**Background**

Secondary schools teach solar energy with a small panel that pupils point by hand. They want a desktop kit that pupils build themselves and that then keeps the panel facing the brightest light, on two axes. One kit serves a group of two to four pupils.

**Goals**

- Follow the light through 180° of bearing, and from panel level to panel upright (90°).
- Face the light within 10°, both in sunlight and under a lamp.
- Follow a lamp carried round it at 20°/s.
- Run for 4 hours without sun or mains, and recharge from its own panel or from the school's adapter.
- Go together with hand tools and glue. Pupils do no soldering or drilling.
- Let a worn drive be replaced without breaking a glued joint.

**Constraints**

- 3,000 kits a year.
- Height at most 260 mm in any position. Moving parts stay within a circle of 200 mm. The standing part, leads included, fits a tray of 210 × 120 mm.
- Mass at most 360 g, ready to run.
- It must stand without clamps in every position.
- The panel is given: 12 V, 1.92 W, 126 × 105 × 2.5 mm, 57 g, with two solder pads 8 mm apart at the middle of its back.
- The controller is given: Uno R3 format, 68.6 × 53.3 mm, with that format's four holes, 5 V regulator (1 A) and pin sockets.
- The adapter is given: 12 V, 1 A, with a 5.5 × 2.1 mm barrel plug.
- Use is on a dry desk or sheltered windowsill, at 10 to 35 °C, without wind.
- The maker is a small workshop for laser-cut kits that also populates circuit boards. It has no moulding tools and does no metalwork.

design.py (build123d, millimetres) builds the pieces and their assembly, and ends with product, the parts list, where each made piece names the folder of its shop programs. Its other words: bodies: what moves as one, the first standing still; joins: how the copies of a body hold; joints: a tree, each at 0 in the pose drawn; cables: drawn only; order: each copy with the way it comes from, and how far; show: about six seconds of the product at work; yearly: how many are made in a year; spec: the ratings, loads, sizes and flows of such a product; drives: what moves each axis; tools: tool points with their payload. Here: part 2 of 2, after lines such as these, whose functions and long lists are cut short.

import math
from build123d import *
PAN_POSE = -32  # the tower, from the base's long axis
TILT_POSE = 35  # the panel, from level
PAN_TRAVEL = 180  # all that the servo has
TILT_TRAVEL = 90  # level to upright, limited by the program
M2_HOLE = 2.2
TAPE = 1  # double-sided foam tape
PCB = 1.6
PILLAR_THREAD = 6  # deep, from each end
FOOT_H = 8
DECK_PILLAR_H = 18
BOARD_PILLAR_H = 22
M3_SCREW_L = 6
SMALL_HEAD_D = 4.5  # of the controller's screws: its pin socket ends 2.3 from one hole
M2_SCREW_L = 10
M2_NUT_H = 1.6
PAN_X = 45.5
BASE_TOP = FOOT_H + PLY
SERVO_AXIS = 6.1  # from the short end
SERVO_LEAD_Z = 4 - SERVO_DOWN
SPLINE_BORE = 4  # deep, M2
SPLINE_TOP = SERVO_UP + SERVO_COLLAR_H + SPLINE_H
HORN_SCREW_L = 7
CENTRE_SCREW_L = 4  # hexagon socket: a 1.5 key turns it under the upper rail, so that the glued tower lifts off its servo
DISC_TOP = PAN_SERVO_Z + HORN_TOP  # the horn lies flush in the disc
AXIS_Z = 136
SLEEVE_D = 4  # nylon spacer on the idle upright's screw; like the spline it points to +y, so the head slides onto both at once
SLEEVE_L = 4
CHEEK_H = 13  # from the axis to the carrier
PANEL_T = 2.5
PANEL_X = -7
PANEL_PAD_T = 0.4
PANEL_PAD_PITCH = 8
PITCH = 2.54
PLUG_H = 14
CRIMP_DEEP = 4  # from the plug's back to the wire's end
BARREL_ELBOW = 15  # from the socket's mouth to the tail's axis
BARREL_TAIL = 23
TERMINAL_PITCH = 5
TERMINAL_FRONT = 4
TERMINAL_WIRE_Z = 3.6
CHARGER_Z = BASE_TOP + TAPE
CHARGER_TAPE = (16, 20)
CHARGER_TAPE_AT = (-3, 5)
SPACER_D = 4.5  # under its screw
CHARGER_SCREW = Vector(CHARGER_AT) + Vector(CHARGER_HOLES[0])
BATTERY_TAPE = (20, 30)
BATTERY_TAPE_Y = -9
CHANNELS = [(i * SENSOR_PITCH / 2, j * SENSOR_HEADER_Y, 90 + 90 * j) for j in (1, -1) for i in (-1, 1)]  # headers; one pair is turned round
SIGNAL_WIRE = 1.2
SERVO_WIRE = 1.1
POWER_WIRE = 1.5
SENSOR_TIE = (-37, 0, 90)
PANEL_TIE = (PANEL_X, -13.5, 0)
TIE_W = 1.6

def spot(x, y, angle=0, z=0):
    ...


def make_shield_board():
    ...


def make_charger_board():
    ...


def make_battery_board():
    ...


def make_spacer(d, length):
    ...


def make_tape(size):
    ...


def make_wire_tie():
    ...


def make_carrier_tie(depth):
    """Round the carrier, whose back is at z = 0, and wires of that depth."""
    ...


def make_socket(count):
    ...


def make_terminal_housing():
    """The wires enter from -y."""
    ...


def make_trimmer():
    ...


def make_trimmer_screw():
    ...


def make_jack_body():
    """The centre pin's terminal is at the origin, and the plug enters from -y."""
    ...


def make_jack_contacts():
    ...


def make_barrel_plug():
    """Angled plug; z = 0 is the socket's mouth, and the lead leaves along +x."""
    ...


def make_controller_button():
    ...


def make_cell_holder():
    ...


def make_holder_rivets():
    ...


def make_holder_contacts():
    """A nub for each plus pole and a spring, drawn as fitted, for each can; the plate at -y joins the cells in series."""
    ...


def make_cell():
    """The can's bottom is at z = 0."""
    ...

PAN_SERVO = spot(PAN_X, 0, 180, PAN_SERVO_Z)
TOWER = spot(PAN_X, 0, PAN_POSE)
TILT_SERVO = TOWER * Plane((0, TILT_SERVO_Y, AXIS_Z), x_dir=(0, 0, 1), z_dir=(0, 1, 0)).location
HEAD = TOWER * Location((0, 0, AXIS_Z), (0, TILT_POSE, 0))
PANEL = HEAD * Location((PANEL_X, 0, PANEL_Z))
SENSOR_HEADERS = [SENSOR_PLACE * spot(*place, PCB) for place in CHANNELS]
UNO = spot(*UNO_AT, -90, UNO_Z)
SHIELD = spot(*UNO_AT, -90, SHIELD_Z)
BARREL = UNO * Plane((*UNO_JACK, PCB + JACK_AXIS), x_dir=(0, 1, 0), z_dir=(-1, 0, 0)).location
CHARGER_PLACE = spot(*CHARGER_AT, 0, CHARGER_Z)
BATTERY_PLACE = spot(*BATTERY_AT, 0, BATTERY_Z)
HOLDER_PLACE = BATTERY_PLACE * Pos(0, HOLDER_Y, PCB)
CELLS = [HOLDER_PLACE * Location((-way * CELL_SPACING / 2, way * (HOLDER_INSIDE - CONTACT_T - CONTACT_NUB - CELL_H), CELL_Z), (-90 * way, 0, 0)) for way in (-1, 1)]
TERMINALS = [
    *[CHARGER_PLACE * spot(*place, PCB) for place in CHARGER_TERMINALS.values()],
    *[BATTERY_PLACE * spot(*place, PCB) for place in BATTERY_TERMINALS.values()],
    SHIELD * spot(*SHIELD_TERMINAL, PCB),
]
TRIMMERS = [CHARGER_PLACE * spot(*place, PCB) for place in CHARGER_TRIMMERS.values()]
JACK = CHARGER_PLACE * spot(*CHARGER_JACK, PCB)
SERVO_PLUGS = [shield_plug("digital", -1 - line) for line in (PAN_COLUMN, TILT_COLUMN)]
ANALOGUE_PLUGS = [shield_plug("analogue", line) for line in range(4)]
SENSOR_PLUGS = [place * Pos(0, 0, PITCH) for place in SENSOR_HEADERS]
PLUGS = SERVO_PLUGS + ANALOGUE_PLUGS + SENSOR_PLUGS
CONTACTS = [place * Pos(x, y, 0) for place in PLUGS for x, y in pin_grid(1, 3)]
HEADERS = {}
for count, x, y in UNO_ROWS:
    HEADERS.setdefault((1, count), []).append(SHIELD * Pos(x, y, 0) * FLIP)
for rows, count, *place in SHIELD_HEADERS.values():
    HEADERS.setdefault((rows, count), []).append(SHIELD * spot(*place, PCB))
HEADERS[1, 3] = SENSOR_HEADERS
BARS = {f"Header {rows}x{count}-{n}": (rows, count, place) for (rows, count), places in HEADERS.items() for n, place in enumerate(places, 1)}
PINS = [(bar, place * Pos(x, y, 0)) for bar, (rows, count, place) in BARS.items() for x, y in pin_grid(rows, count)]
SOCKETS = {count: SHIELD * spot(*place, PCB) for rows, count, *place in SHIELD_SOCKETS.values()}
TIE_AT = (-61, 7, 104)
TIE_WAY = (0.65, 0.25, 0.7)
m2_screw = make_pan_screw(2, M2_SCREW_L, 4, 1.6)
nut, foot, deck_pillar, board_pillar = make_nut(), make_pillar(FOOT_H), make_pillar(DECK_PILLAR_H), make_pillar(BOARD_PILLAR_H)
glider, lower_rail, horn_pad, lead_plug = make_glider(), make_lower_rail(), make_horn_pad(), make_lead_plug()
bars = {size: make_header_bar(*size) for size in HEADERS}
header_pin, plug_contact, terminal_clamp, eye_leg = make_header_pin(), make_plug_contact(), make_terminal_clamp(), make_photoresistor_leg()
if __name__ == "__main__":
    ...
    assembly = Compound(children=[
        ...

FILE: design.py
        UNO * make_controller_button(),  # Controller button-1
        BARREL * make_barrel_plug(),  # Barrel plug-1
        SHIELD * make_shield_board(),  # Shield board-1
        *[place * bars[1, 3] for place in HEADERS[1, 3]],  # Header 1x3
        *[place * bars[1, 4] for place in HEADERS[1, 4]],  # Header 1x4
        *[place * bars[1, 5] for place in HEADERS[1, 5]],  # Header 1x5
        *[place * bars[1, 6] for place in HEADERS[1, 6]],  # Header 1x6
        *[place * bars[1, 8] for place in HEADERS[1, 8]],  # Header 1x8
        *[place * bars[1, 10] for place in HEADERS[1, 10]],  # Header 1x10
        *[place * bars[2, 4] for place in HEADERS[2, 4]],  # Header 2x4
        *[place * bars[3, 6] for place in HEADERS[3, 6]],  # Header 3x6
        *[place * bars[3, 14] for place in HEADERS[3, 14]],  # Header 3x14
        *[place * header_pin for bar, place in PINS],  # Header pin
        SOCKETS[4] * make_socket(4),  # Socket 1x4-1
        SOCKETS[6] * make_socket(6),  # Socket 1x6-1
        SOCKETS[8] * make_socket(8),  # Socket 1x8-1
        SOCKETS[10] * make_socket(10),  # Socket 1x10-1
        *[place * lead_plug for place in PLUGS],  # Lead plug
        *[place * plug_contact for place in CONTACTS],  # Plug contact
        CHARGER_PLACE * make_charger_board(),  # Charger board-1
        CHARGER_PLACE * Pos(*CHARGER_TAPE_AT, -TAPE) * make_tape(CHARGER_TAPE),  # Charger tape-1
        Pos(CHARGER_SCREW) * Pos(0, 0, BASE_TOP) * make_spacer(SPACER_D, TAPE),  # Charger spacer-1
        Pos(CHARGER_SCREW) * Pos(0, 0, CHARGER_Z + PCB) * m2_screw,  # Small screw-6
        Pos(CHARGER_SCREW) * Pos(0, 0, FOOT_H - M2_NUT_H) * nut,  # Nut-6
        JACK * make_jack_body(),  # Barrel socket-1
        JACK * make_jack_contacts(),  # Barrel socket contacts-1
        *[place * make_trimmer() for place in TRIMMERS],  # Trimmer
        *[place * make_trimmer_screw() for place in TRIMMERS],  # Trimmer screw
        *[place * make_terminal_housing() for place in TERMINALS],  # Terminal block
        *[place * Pos(i * TERMINAL_PITCH / 2, 0, 0) * terminal_clamp for place in TERMINALS for i in (-1, 1)],  # Terminal clamp
        BATTERY_PLACE * Pos(0, BATTERY_TAPE_Y, -TAPE) * make_tape(BATTERY_TAPE),  # Battery tape-1
        BATTERY_PLACE * make_battery_board(),  # Battery board-1
        HOLDER_PLACE * make_cell_holder(),  # Cell holder-1
        HOLDER_PLACE * make_holder_contacts(),  # Holder contacts-1
        HOLDER_PLACE * make_holder_rivets(),  # Holder rivets-1
        *[place * make_cell() for place in CELLS],  # Cell
        HEAD * spot(*SENSOR_TIE, CHEEK_H) * make_carrier_tie(len(CHANNELS) * SIGNAL_WIRE),  # Sensor tie-1
        HEAD * spot(*PANEL_TIE, CHEEK_H) * make_carrier_tie(POWER_WIRE),  # Panel tie-1
        Plane(TIE_AT, z_dir=TIE_WAY).location * make_wire_tie(),  # Wire tie-1
    ])


# ---------------------------------------------------------------- wiring
#
# Rail          Source                                    Load
# 12 V 0.16 A   solar panel, red and black pair           charger, panel terminal
# 12 V 1 A      adapter, when one is plugged in           charger, barrel socket
# 8.4 V 0.25 A  charger, short red and black pair         battery board, charge terminal; cut when a cell is hotter than 41 to 45 C
# 7.4 V 1.5 A   two cells, fuse and switch                battery board, load terminal; cut under 6.5 V until the pack is back at 7.2 V
#   0.1 A       from there, black pair                    controller, barrel socket, plus on the centre pin
#   1.2 A       from there, red and black pair            shield, terminal of the servo converter
# 5 V 2 A       the shield's step-down converter          servos, 1.4 A with both stalled
# 5 V 1 A       the controller's regulator                processor 0.05 A, and the sensors, 0.04 A in full sun
#
# Pan servo: D5, tilt servo: D4, each by its own orange, red and brown lead; motor driver and potentiometer are inside the servo.
# There is no stop button. The switch takes the pack off the controller and the servos; charging and a USB lead pass it by.
# The barrel plug lies level, and can be swivelled upward to make room for a USB plug.


def at(place, x=0, y=0, z=0):
    return (place * Pos(x, y, z)).position


def way(place, x, y, z):
    return at(place, x, y, z) - place.position


def rounded(vector):
    return [round(v, 4) for v in vector]


def lead(d, colours, start, middle, end):
    """The wires of one lead, side by side.
    start, end: stations (body, middle of the wires, way of travel, step from wire to wire);
    middle: (body, point, way across the lead), and the way of travel where a free span begins or ends."""
    points = [start[-1][1], *[Vector(station[1]) for station in middle], end[0][1]]
    stations = list(start)
    for k, (body, point, across, *given) in enumerate(middle, 1):
        between = (points[k] - points[k - 1]).normalized() + (points[k + 1] - points[k]).normalized()
        travel = Vector(given[0] if given else between).normalized()
        side = Vector(across) - travel * travel.dot(Vector(across))
        stations.append((body, points[k], travel, side.normalized() * d))
    return [
        {"d": d, "finish": f"{colour} plastic", "through": [[body, rounded(point + step * (n - (len(colours) - 1) / 2)), rounded(travel)] for body, point, travel, step in stations + end]}
        for n, colour in enumerate(colours)
    ]


def leaving(body, point, out, step, straight):
    """From the end of the wires straight out of what holds them."""
    return [(body, point, out, step), (body, point + out * straight, out, step)]


def entering(stations):
    return [(body, point, -out, step) for body, point, out, step in reversed(stations)]


def plug_end(body, plug):
    return leaving(body, at(plug, z=PLUG_H - CRIMP_DEEP), way(plug, 0, 0, 1), way(plug, PITCH, 0, 0), CRIMP_DEEP - 1)


def terminal_end(terminal, layer=0):
    """Seen from the wires, every terminal has plus on the left; layer: -1 and 1 where two pairs share it."""
    return leaving("base", at(terminal, 0, 1, TERMINAL_WIRE_Z + layer * POWER_WIRE / 2), way(terminal, 0, -1, 0), way(terminal, TERMINAL_PITCH, 0, 0), TERMINAL_FRONT)


def servo_end(body, servo, order=1):
    return leaving(body, at(servo, SERVO_AXIS - 1.5, 0, SERVO_LEAD_Z), way(servo, 1, 0, 0), way(servo, 0, order * SERVO_WIRE, 0), 1)


X, Y, Z = (1, 0, 0), (0, 1, 0), (0, 0, 1)
SERVO_COLOURS = ["#f59a1c", "#d8281e", "#5a3424"]
SENSOR_COLOURS = ["#1f55b8", "#12806e", "#e8cf2a"]
POWER_COLOURS = ["#d81e32", "black"]

SLOPE, SIDEWAYS, SUNWARD = way(HEAD, 1, 0, 0), way(HEAD, 0, 1, 0), way(HEAD, 0, 0, 1)
cables = []

# Sensor leads; the loop behind the panel is their slack for both axes
for k, (low, high) in enumerate(zip(reversed(ANALOGUE_PLUGS), [SENSOR_PLUGS[n] for n in (1, 0, 3, 2)])):
    apart = k - 1.5
    cables += lead(SIGNAL_WIRE, SENSOR_COLOURS, plug_end("base", low), [
        ("base", (-63 + apart, 1.3 * apart, 82), X),
        ("base", (-69 - 1.5 * apart, 2 + 1.3 * apart, 94), X),
        ("base", Vector(TIE_AT) + Vector(-0.3, 1.25, 0) * apart, (1, 0, -1), Vector(TIE_WAY) + Vector(0, 0, 0.11) * apart),
        ("head", at(HEAD, -31 - 2.5 * apart, -13, -19 + 3.7 * apart), SUNWARD - SLOPE, (1, 0, 0.1)),
        ("head", at(HEAD, -23 - 1.4 * apart, 18, -19 + 2 * apart), SUNWARD, SIDEWAYS),
        ("head", at(HEAD, -23 - 1.4 * apart, 32, -6), -SIDEWAYS, SUNWARD),
        ("head", at(HEAD, -23 - 1.4 * apart, 15, 7), -SUNWARD, -SIDEWAYS),
        *[("head", at(HEAD, SENSOR_TIE[0] + i * TIE_W, 0, CHEEK_H - (k + 0.5) * SIGNAL_WIRE), SIDEWAYS, -SLOPE) for i in (1, -1)],
        ("head", at(HEAD, -52 + 1.4 * apart, 2 * apart, -5), SIDEWAYS, -SUNWARD - SLOPE * 0.3),
        ("head", at(high, z=PLUG_H + 13 + 4 * (k % 2)) + SLOPE * 10, SUNWARD + SLOPE),
    ], entering(plug_end("head", high)))

# Pan servo
cables += lead(SERVO_WIRE, SERVO_COLOURS, plug_end("base", SERVO_PLUGS[0]), [
    ("base", (-52, -3, 72), (1, 0, -1)),
    ("base", (-40, -2, 74.5), (0, 0, -1)),
    ("base", (-14, 5, 60), (-1, 0, -1)),
    ("base", (3, 7, 45), (-1, -1, 0)),
    ("base", (5.5, -7, 35.5), (-1, 0, 0)),
    ("base", (-4, -21, 27), (0, -1, -1)),
    ("base", (-15, -23, 26.8), (0, 0, -1)),
    ("base", (-21, -16, 27), (0, 0, -1)),
    ("base", (-14, -8, 28), (0, 0, -1)),
    ("base", (4, -8, 21.5), (0, 1, -1)),
    ("base", (18, -7, 16), Y),
], entering(servo_end("base", PAN_SERVO, -1)))

# Tilt servo
cables += lead(SERVO_WIRE, SERVO_COLOURS, plug_end("base", SERVO_PLUGS[1]), [
    ("base", (-53, -7, 74), (1, 0, -1)),
    ("base", (-38, -6, 79), (0, 0, -1), (1, 0, 0.05)),
    ("tower", at(TOWER, -24, -21, 65), (0, 0, -1), (1, -0.1, -0.3)),
    ("tower", at(TOWER, -15, -18, 77), SIDEWAYS, (0.1, 0, 1)),
    ("tower", at(TOWER, -15, -17, 98), SIDEWAYS),
    ("tower", at(TOWER, -14, -4, 118), SIDEWAYS),
    ("tower", at(TOWER, -13.5, 13.2, 142), SIDEWAYS, Z),
    ("tower", at(TOWER, -6.8, 13.2, 148.5), SIDEWAYS, way(TOWER, 1, 0, 0)),
], entering(servo_end("tower", TILT_SERVO)))

# Panel to charger
cables += lead(POWER_WIRE, POWER_COLOURS, leaving("head", at(PANEL, z=-PANEL_PAD_T - POWER_WIRE / 2), -SIDEWAYS, SLOPE * PANEL_PAD_PITCH, 1), [
    *[("head", at(HEAD, PANEL_TIE[0], PANEL_TIE[1] + i * TIE_W, CHEEK_H - POWER_WIRE / 2), SLOPE, -SIDEWAYS) for i in (2, -0.5)],
    ("head", at(HEAD, PANEL_X, -20.5, 5), SLOPE, -SUNWARD),
    ("tower", at(TOWER, -7, -19, 119), SIDEWAYS),
    ("tower", at(TOWER, -19, -22, 101), (0, 0, -1), (-1, -0.1, -0.1)),
    ("base", (-26, -29, 83), (1, 0, -1), (-0.4, -0.5, -0.75)),
    ("base", (-32, -42, 54), X),
    ("base", (-27, -39, 27), X),
], entering(terminal_end(TERMINALS[0])))

# Charger to pack
cables += lead(POWER_WIRE, POWER_COLOURS, terminal_end(TERMINALS[1]), [
    ("base", (-17, 33, 20.5), (-1, 0, 0.5)),
    ("base", (-25, 48, 23), Z),
    ("base", (-38, 56, 20), Z, (-1, 0, -0.2)),
], entering(terminal_end(TERMINALS[2])))

# Pack to the shield's servo converter, round the back of the controller
cables += lead(POWER_WIRE, POWER_COLOURS, terminal_end(TERMINALS[3], -1), [
    ("base", (-68, 55, 17), (0, 0, -1), (-1, 0, 0.05)),
    ("base", (-83, 47, 19), (0, 0, -1)),
    ("base", (-91, 34, 27), (-1, 0, 0)),
    ("base", (-90, 30, 41), (-1, 0, 0), (0.1, 0, 1)),
], entering(terminal_end(TERMINALS[4])))

# Pack to controller
cables += lead(POWER_WIRE, ["black", "black"], terminal_end(TERMINALS[3], 1), [
    ("base", (-59, 50.4, 24.4), (-1, 0, 0), Z),
    ("base", (-58.5, 43, 31.8), (-1, 0, 0), (0, -1, 0)),
    ("base", (-57, 20, 28.6), (-1, 0, 0)),
    ("base", (-56.5, -10, 29), (-1, 0, 0)),
    ("base", (-51, -25, 30.4), (-1, 0, 0)),
    ("base", (-46, -35, 28.5), (-1, -1, 0)),
    ("base", (-41.5, -39, 21), (-1, -1, 0)),
    ("base", (-36, -35, 14.5), (0, 0, -1)),
    ("base", (-35.5, -22, 13), (0, 0, -1)),
    ("base", (-34, 2, 13), (0, 0, -1)),
    ("base", (-32.4, 16, 13), (0, 0, -1)),
    ("base", (-35, 33, 14), (0, 0, -1)),
    ("base", (-39, 42, 27), Y),
    ("base", (-46, 47, 38), Y),
], entering(leaving("base", at(BARREL, BARREL_TAIL - 3, 0, BARREL_ELBOW), way(BARREL, 1, 0, 0), way(BARREL, 0, 0, POWER_WIRE), 2)))

# ---------------------------------------------------------------- product


def copies(piece, *numbers):
    return [f"{piece}-{n}" for n in numbers]


def pin_in(contact):
    distances = [(at(contact, z=-PITCH) - place.position).length for bar, place in PINS]
    return f"Header pin-{distances.index(min(distances)) + 1}"


def unit(name, material, finish, grams, **more):
    return {"bought": name, "material": material, "finish": finish, "grams": grams, **more}


def pillar(length, grams):
    threads = [{"male": False, "d": 3, "pitch": 0.5, "from": [0, 0, end], "to": [0, 0, end + inward * min(PILLAR_THREAD, length / 2)]} for end, inward in ((0, 1), (length, -1))]
    return unit(f"nylon hexagon standoff M3 x {length}, female-female", "PA6", "white plastic", grams, threads=threads)


WOOD = ["Base plate", "Deck", "Glider", "Turntable", "Horn pad", "Lower rail", "Upper rail", "Drive upright", "Idle upright", "Drive cheek", "Idle cheek", "Carrier", "Wide vane", "Narrow vane"]
BOARDS = {"Shield board": "#14161c plastic", "Charger board": "#1d6b45 plastic", "Battery board": "#1d6b45 plastic", "Sensor board": "#14161c plastic"}
SERVO = "hobby servo micro 9 g with potentiometer, plastic gears, 4.8 V, 0.15 N m"
SOLAR = "small solar panel 12 V 1.92 W, epoxy"
CONTROLLER = "controller board Uno R3, ATmega328P, 7 to 12 V in, 5 V 1 A out"
EYE = "photoresistor GL5528, 5 mm, 10 kohm"
STRIP = "male pin strip, 2.54 mm, tinned, 3 A, snapped to length"
PLUG_UNIT = "crimp plug 1x3, 2.54 mm pitch, 3 A"
TERMINAL = "screw terminal block KF301, 2 poles, 5 mm, 300 V, 10 A"
BARREL_SOCKET = "DC-005 barrel socket 5.5 x 2.1 with clipped tags, 24 V 2.5 A"
TRIMMER_UNIT = "trimmer 3296W, 25 turns, 100 kohm"
HOLDER_UNIT = "battery holder 2 x 14500 with solder pins"
CELL_UNIT = "lithium-ion cell 14500, 3.7 V, 0.5 Ah, with protection circuit"

pieces = {
    **{name: {"folder": name.lower().replace(" ", "_"), "material": "plywood", "finish": "plywood"} for name in WOOD},
    **{name: {"folder": name.lower().replace(" ", "_"), "material": "FR4", "finish": finish} for name, finish in BOARDS.items()},
    "Foot pillar": pillar(FOOT_H, 0.2),
    "Deck pillar": pillar(DECK_PILLAR_H, 0.45),
    "Board pillar": pillar(BOARD_PILLAR_H, 0.55),
    "Pillar screw": {"bought": f"ISO7045 M3x{M3_SCREW_L}"},
    "Controller screw": unit(f"pan head screw M3 x {M3_SCREW_L} with small head {SMALL_HEAD_D}, cross recess", "steel", "zinc steel", 0.5,
                             threads=[{"male": True, "d": 3, "pitch": 0.5, "from": [0, 0, 0], "to": [0, 0, -M3_SCREW_L]}]),
    "Small screw": {"bought": f"ISO7045 M2x{M2_SCREW_L}"},
    "Centre screw": {"bought": f"ISO4762 M2x{CENTRE_SCREW_L}"},
    "Horn screw": {"bought": f"TAPPING 2x{HORN_SCREW_L}"},
    "Nut": {"bought": "ISO4032 M2"},
    "Charger spacer": unit("nylon spacer 2.2 x 4.5 x 1", "PA6", "white plastic", 0.02),
    "Pivot sleeve": unit(f"nylon spacer {M2_HOLE} x {SLEEVE_D} x {SLEEVE_L}", "PA6", "white plastic", 0.04),
    "Servo case": unit(SERVO, "PC", "#1c3f9a plastic", 8.3),
    "Servo output": unit(SERVO, "acetal (POM)", "white plastic", 0.3, threads=[{"male": False, "d": 2, "pitch": 0.4, "from": [0, 0, SPLINE_TOP], "to": [0, 0, SPLINE_TOP - SPLINE_BORE]}]),
    "Servo horn": unit("double-arm horn for a 21-tooth spline", "PA6", "white plastic", 0.4),
    "Solar panel": unit(SOLAR, "fibreglass and epoxy", "#121318 plastic", 50),
    "Panel cells": unit(SOLAR, "silicon", "#1a2142 plastic", 7),
    "Panel fingers": unit(SOLAR, "silver", "#7782a8 plastic", 0.2),
    "Panel pads": unit(SOLAR, "tinned copper", "tin", 0.1),
    "Panel tape": unit("double-sided foam tape 1 mm", "foam", "white foam", 0.1),
    "Sensor tape": unit("double-sided foam tape 1 mm", "foam", "white foam", 0.02),
    "Sensor end tape": unit("double-sided foam tape 1 mm", "foam", "white foam", 0.06),
    "Charger tape": unit("double-sided foam tape 1 mm", "foam", "white foam", 0.05),
    "Battery tape": unit("double-sided foam tape 1 mm", "foam", "white foam", 0.1),
    "Photoresistor": unit(EYE, "ceramic", "#c8502a plastic", 0.1),
    "Photoresistor face": unit(EYE, "epoxy", "#efe6dc plastic", 0.03),
    "Photoresistor leg": unit(EYE, "tinned copper", "tin", 0.02),
    "Controller": unit(CONTROLLER, "FR4", "#161c30 plastic", 13),
    "Controller sockets": unit(CONTROLLER, "PBT-GF30", "black plastic", 5),
    "Controller metal": unit(CONTROLLER, "tinned steel", "nickel", 6),
    "Controller button": unit(CONTROLLER, "PA6", "red plastic", 0.05),
    "Barrel plug": unit("angled DC barrel plug 5.5 x 2.1, 24 V 2 A", "brass in PVC", "black plastic", 4),
    "Lead plug": unit(PLUG_UNIT, "PA6", "black plastic", 0.2),
    "Plug contact": unit(PLUG_UNIT, "tinned bronze", "tin", 0.07),
    **{f"Header {r}x{n}": unit(STRIP, "PBT-GF30", "black plastic", round(0.02 * r * n, 2)) for r, n in HEADERS},
    "Header pin": unit(STRIP, "tinned brass", "nickel", 0.04),
    **{f"Socket 1x{n}": unit(f"female socket strip 1 by {n}, 2.54 mm, 3 A", "PBT-GF30 with bronze contacts", "black plastic", round(0.07 * n, 2)) for n in SOCKETS},
    "Barrel socket": unit(BARREL_SOCKET, "PBT-GF30", "black plastic", 1.2),
    "Barrel socket contacts": unit(BARREL_SOCKET, "brass", "nickel", 0.4),
    "Trimmer": unit(TRIMMER_UNIT, "PBT-GF30 with tinned leads", "#1f5fb4 plastic", 0.7),
    "Trimmer screw": unit(TRIMMER_UNIT, "brass", "brass", 0.04),
    "Terminal block": unit(TERMINAL, "PA6", "#2470cc plastic", 0.5),
    "Terminal clamp": unit(TERMINAL, "tinned brass", "nickel", 0.6),
    "Cell holder": unit(HOLDER_UNIT, "PP", "black plastic", 5),
    "Holder contacts": unit(HOLDER_UNIT, "spring steel", "nickel", 1, flexible=True),
    "Holder rivets": unit(HOLDER_UNIT, "brass", "brass", 0.2),
    "Cell": unit(CELL_UNIT, "steel can with filling, in a PVC sleeve", "#8c96d8 plastic", 19),
    **{name: unit("plastic-coated twist tie", "steel wire in PVC", "black plastic", 0.1) for name in ("Wire tie", "Sensor tie", "Panel tie")},
}

FOOT_SCREWS, UNDER_SCREWS, DECK_SCREWS = (copies("Pillar screw", *range(a, b)) for a, b in ((1, 6), (6, 14), (14, 18)))
FOUR = (1, 2, 3, 4)
PINS_OF = {bar: [f"Header pin-{n}" for n, (owner, place) in enumerate(PINS, 1) if owner == bar] for bar in BARS}
SHIELD_BARS = {bar: way(place, 0, 0, 1) for bar, (rows, count, place) in BARS.items() if place not in SENSOR_HEADERS}  # and the way each points
PLUG_PARTS = {n: [f"Lead plug-{n}", *copies("Plug contact", 3 * n - 2, 3 * n - 1, 3 * n)] for n in range(1, len(PLUGS) + 1)}
CLAMPS = {n: copies("Terminal clamp", 2 * n - 1, 2 * n) for n in range(1, len(TERMINALS) + 1)}
EYE_LEGS = {n: copies("Photoresistor leg", 2 * n - 1, 2 * n) for n in FOUR}
EYE_PARTS = {n: [f"Photoresistor-{n}", f"Photoresistor face-{n}", *EYE_LEGS[n]] for n in FOUR}
SENSOR_STRIPS = {n: [f"Header 1x3-{n}", *PINS_OF[f"Header 1x3-{n}"]] for n in FOUR}
SENSOR_TAPES = [*copies("Sensor tape", *FOUR), "Sensor end tape-1"]
SENSOR_PARTS = ["Sensor board-1", *SENSOR_TAPES, *[copy for n in FOUR for copy in (*EYE_PARTS[n], *SENSOR_STRIPS[n], *PLUG_PARTS[n + 6])]]
SOLAR_PARTS = ["Solar panel-1", "Panel cells-1", "Panel fingers-1", "Panel pads-1"]
UNO_PARTS = ["Controller-1", "Controller sockets-1", "Controller metal-1", "Controller button-1"]
CARRIER_TIES = ["Sensor tie-1", "Panel tie-1"]
FRAME = ["Idle upright-1", "Drive upright-1", "Upper rail-1", "Lower rail-1", "Lower rail-2"]

bodies = {
    "base": ["Base plate-1"],
    "tower": ["Servo output-1", "Servo horn-1", "Centre screw-1", *copies("Horn screw", 1, 2), *copies("Horn pad", 1, 2), "Turntable-1", *FRAME,
              "Servo case-2", "Pivot sleeve-1", *copies("Small screw", 3, 4, 5), *copies("Nut", 3, 4, 5)],
    "head": ["Servo output-2", "Servo horn-2", "Centre screw-2", *copies("Horn screw", 3, 4), "Horn pad-3", "Drive cheek-1", "Idle cheek-1", "Carrier-1",
             "Wide vane-1", "Narrow vane-1", *CARRIER_TIES, *copies("Panel tape", 1, 2), *SOLAR_PARTS, *SENSOR_PARTS],
}

joins = [
    *[[glider, "Deck-1", "glue"] for glider in copies("Glider", *FOUR)],
    *[[f"Horn pad-{n}", other, "glue"] for n, other in enumerate(("Turntable-1", "Horn pad-1", "Drive cheek-1"), 1)],
    *[[rail, other, "glue"] for rail in copies("Lower rail", 1, 2) for other in ("Turntable-1", "Idle upright-1", "Drive upright-1")],
    *[["Upper rail-1", upright, "glue"] for upright in ("Idle upright-1", "Drive upright-1")],
    *[[piece, "Carrier-1", "glue"] for piece in ("Drive cheek-1", "Idle cheek-1", "Wide vane-1", "Narrow vane-1")],
    *[[tie, "Carrier-1", "tie"] for tie in CARRIER_TIES],
    # Tapes hold by their own adhesive
    *[[tape, other, "glue"] for tape in copies("Panel tape", 1, 2) for other in ("Carrier-1", "Solar panel-1")],
    *[[tape, other, "glue"] for tape in SENSOR_TAPES for other in ("Carrier-1", "Sensor board-1")],
    *[[f"{module} tape-1", other, "glue"] for module in ("Battery", "Charger") for other in ("Base plate-1", f"{module} board-1")],
    *[[bar, pin, "press"] for bar in BARS for pin in PINS_OF[bar]],
    *[[pin, "Sensor board-1", "solder"] for n in FOUR for pin in EYE_LEGS[n] + PINS_OF[f"Header 1x3-{n}"]],
    *[[pin, "Shield board-1", "solder"] for bar in SHIELD_BARS for pin in PINS_OF[bar]],
    *[[piece, "Shield board-1", "solder"] for piece in [*[f"Socket 1x{n}-1" for n in SOCKETS], *CLAMPS[5]]],
    *[[piece, "Charger board-1", "solder"] for piece in ["Barrel socket contacts-1", *copies("Trimmer", 1, 2), *CLAMPS[1], *CLAMPS[2]]],
    *[[piece, "Battery board-1", "solder"] for piece in ["Holder contacts-1", *CLAMPS[3], *CLAMPS[4]]],
    *[[cell, "Cell holder-1", "snap"] for cell in copies("Cell", 1, 2)],  # under the wall's lip, and clamped endwise by the spring
    ["Holder rivets-1", "Cell holder-1", "crimp"],  # eyelets that the holder's maker sets through wall and contact
    *[[piece, "Controller-1", "solder"] for piece in ("Controller sockets-1", "Controller metal-1")],
    ["Controller button-1", "Controller metal-1", "crimp"],  # the reset button is captive in its switch, and moves in it
    *[[piece, "Solar panel-1", "glue"] for piece in ("Panel cells-1", "Panel pads-1")],  # cells lie under the resin, and pads are the laminate's copper
    ["Panel fingers-1", "Panel cells-1", "glue"],  # fired onto the cells
    # The next three are sprung contacts that pull apart by hand
    *[[pin, "Controller sockets-1", "press"] for bar, points in SHIELD_BARS.items() if points.Z < 0 for pin in PINS_OF[bar]],
    ["Barrel plug-1", "Controller sockets-1", "press"],
    *[[f"Plug contact-{n}", pin_in(contact), "press"] for n, contact in enumerate(CONTACTS, 1)],
    *[[contact, plug, "press"] for plug, *contacts in PLUG_PARTS.values() for contact in contacts],  # each latches in its window
]


def put(names, direction=Z, travel=20):
    return {"put": [names] if isinstance(names, str) else names, "from": rounded(Vector(direction)), "travel": travel}


def group(name, first, *steps):
    return {"group": name, "steps": [{"put": [first]}, *steps]}


def terminal_step(n):
    return put([f"Terminal block-{n}", *CLAMPS[n]])


BELOW, FORWARD = (0, 0, -1), way(TOWER, 1, 0, 0)

# Each lead is wired when both its ends are in place; the panel's pair is soldered to it before it is taped on.
order = [
    {"put": ["Base plate-1"]},
    put(copies("Foot pillar", 1, 2, 3, 4, 5), BELOW),
    put(FOOT_SCREWS),
    put(copies("Deck pillar", *FOUR) + copies("Board pillar", *FOUR)),
    put(UNDER_SCREWS, BELOW),
    group("battery module", "Battery board-1",
          put(["Cell holder-1", "Holder contacts-1", "Holder rivets-1"]), terminal_step(3), terminal_step(4), put("Battery tape-1", BELOW)),
    put("@battery module", travel=40),
    put(copies("Cell", 1, 2), travel=30),
    group("charger", "Charger board-1",
          *[put([f"Trimmer-{n}", f"Trimmer screw-{n}"]) for n in (1, 2)], put(["Barrel socket-1", "Barrel socket contacts-1"]), terminal_step(1), terminal_step(2), put("Charger tape-1", BELOW)),
    put("Charger spacer-1"),
    put("@charger", travel=40),
    put("Small screw-6"),
    put("Nut-6", BELOW),
    group("deck", "Deck-1",
          put(copies("Glider", *FOUR)), put(["Servo case-1", "Servo output-1"], BELOW), put(copies("Small screw", 1, 2)), put(copies("Nut", 1, 2), BELOW)),
    put("@deck", travel=40),
    put(DECK_SCREWS),
    put(UNO_PARTS, travel=30),
    put(copies("Controller screw", *FOUR)),
    group("shield", "Shield board-1",
          *[put([bar, *PINS_OF[bar]], points) for bar, points in SHIELD_BARS.items()], *[put(f"Socket 1x{n}-1") for n in SOCKETS], terminal_step(5)),
    put("@shield"),
    put("Barrel plug-1", Y),
    put(PLUG_PARTS[1]),  # the controller now holds the pan servo at a known angle, and the turntable goes on to match
    group("turntable", "Turntable-1", put("Horn pad-1"), put("Horn pad-2"), put("Servo horn-1", BELOW), put(copies("Horn screw", 1, 2), BELOW)),
    put("@turntable"),
    put("Centre screw-1"),
    group("idle upright", "Idle upright-1", put("Pivot sleeve-1", SIDEWAYS), put("Small screw-5", SIDEWAYS), put("Nut-5", -SIDEWAYS)),
    group("frame", "Drive upright-1",
          put(["Servo case-2", "Servo output-2"], -SIDEWAYS), put(copies("Small screw", 3, 4), SIDEWAYS), put(copies("Nut", 3, 4), -SIDEWAYS),
          put("Upper rail-1", -SIDEWAYS), put("@idle upright", -SIDEWAYS), put("Lower rail-1", FORWARD), put("Lower rail-2", -FORWARD)),
    put("@frame"),
    put(PLUG_PARTS[2]),  # the same for the tilt servo and the head
    group("drive cheek", "Drive cheek-1", put("Horn pad-3", SIDEWAYS), put("Servo horn-2", -SIDEWAYS), put(copies("Horn screw", 3, 4), -SIDEWAYS)),
    group("sensor module", "Sensor board-1", *[put(SENSOR_STRIPS[n], -SUNWARD) for n in FOUR], *[put(EYE_PARTS[n], SUNWARD) for n in FOUR], put(SENSOR_TAPES, SUNWARD)),
    group("head", "Carrier-1",  # glued on the bench, each cheek square on its shoulders
          put("@drive cheek", -SUNWARD), put("Idle cheek-1", -SUNWARD), put("Narrow vane-1", SUNWARD), put("Wide vane-1", SUNWARD, 30),
          put("@sensor module", -SUNWARD), *[put(PLUG_PARTS[n + 6], -SUNWARD) for n in FOUR]),
    {"put": ["@head"], "path": [rounded(SIDEWAYS * (SLEEVE_L + 2)), rounded(SUNWARD * 40)]},  # lowered beside sleeve and spline, then slid onto both
    put("Centre screw-2", SIDEWAYS),  # alone holds the head on
    {"put": CARRIER_TIES, "in_place": "tied"},  # threaded now, and twisted shut once the leads lie in them
    put(copies("Panel tape", 1, 2), SUNWARD),
    put(SOLAR_PARTS, SUNWARD, 30),
    *[put(PLUG_PARTS[n + 2]) for n in FOUR],
    {"put": ["Wire tie-1"], "in_place": "tied"},
]

PAN_RANGE = [-PAN_TRAVEL / 2 - PAN_POSE, PAN_TRAVEL / 2 - PAN_POSE]
TILT_RANGE = [-TILT_POSE, TILT_TRAVEL - TILT_POSE]
SERVO_RATING = {"rated": 0.05, "peak": 0.15, "speed": 500, "brake": False}  # a third of stall, stall, unloaded

product = {
    "name": "Dual-axis solar tracker kit",
    "yearly": 3000,
    "pieces": pieces,
    "bodies": bodies,
    "joins": joins,
    "joints": [
        {"name": "pan", "type": "hinge", "on": "base", "moves": "tower", "at": [PAN_X, 0, DISC_TOP], "axis": Z, "range": PAN_RANGE},
        {"name": "tilt", "type": "hinge", "on": "tower", "moves": "head", "at": [PAN_X, 0, AXIS_Z], "axis": list(SIDEWAYS), "range": TILT_RANGE},
    ],
    "drives": [
        {"joint": "pan", "by": ["Servo case-1", "Servo output-1"], **SERVO_RATING},
        {"joint": "tilt", "by": ["Servo case-2", "Servo output-2"], **SERVO_RATING},
    ],
    "tools": [{"on": "Solar panel-1", "at": rounded(at(PANEL, z=PANEL_T)), "payload_kg": 0}],  # it carries nothing but its own panel
    "cables": cables,
    "order": order,
    "show": [
        {"move": {"pan": PAN_RANGE[0] + 5, "tilt": 40}, "seconds": 1},
        {"move": {"pan": -PAN_POSE, "tilt": -20}, "seconds": 2, "steady": True},
        {"move": {"pan": PAN_RANGE[1] - 5, "tilt": 40}, "seconds": 2, "steady": True},
        {"move": {"pan": 0, "tilt": 0}, "seconds": 1.5},
    ],
    "spec": {"grams": 285 + 38, "volts": 7.4, "watts": 0.8, "run_hours": 4},
}
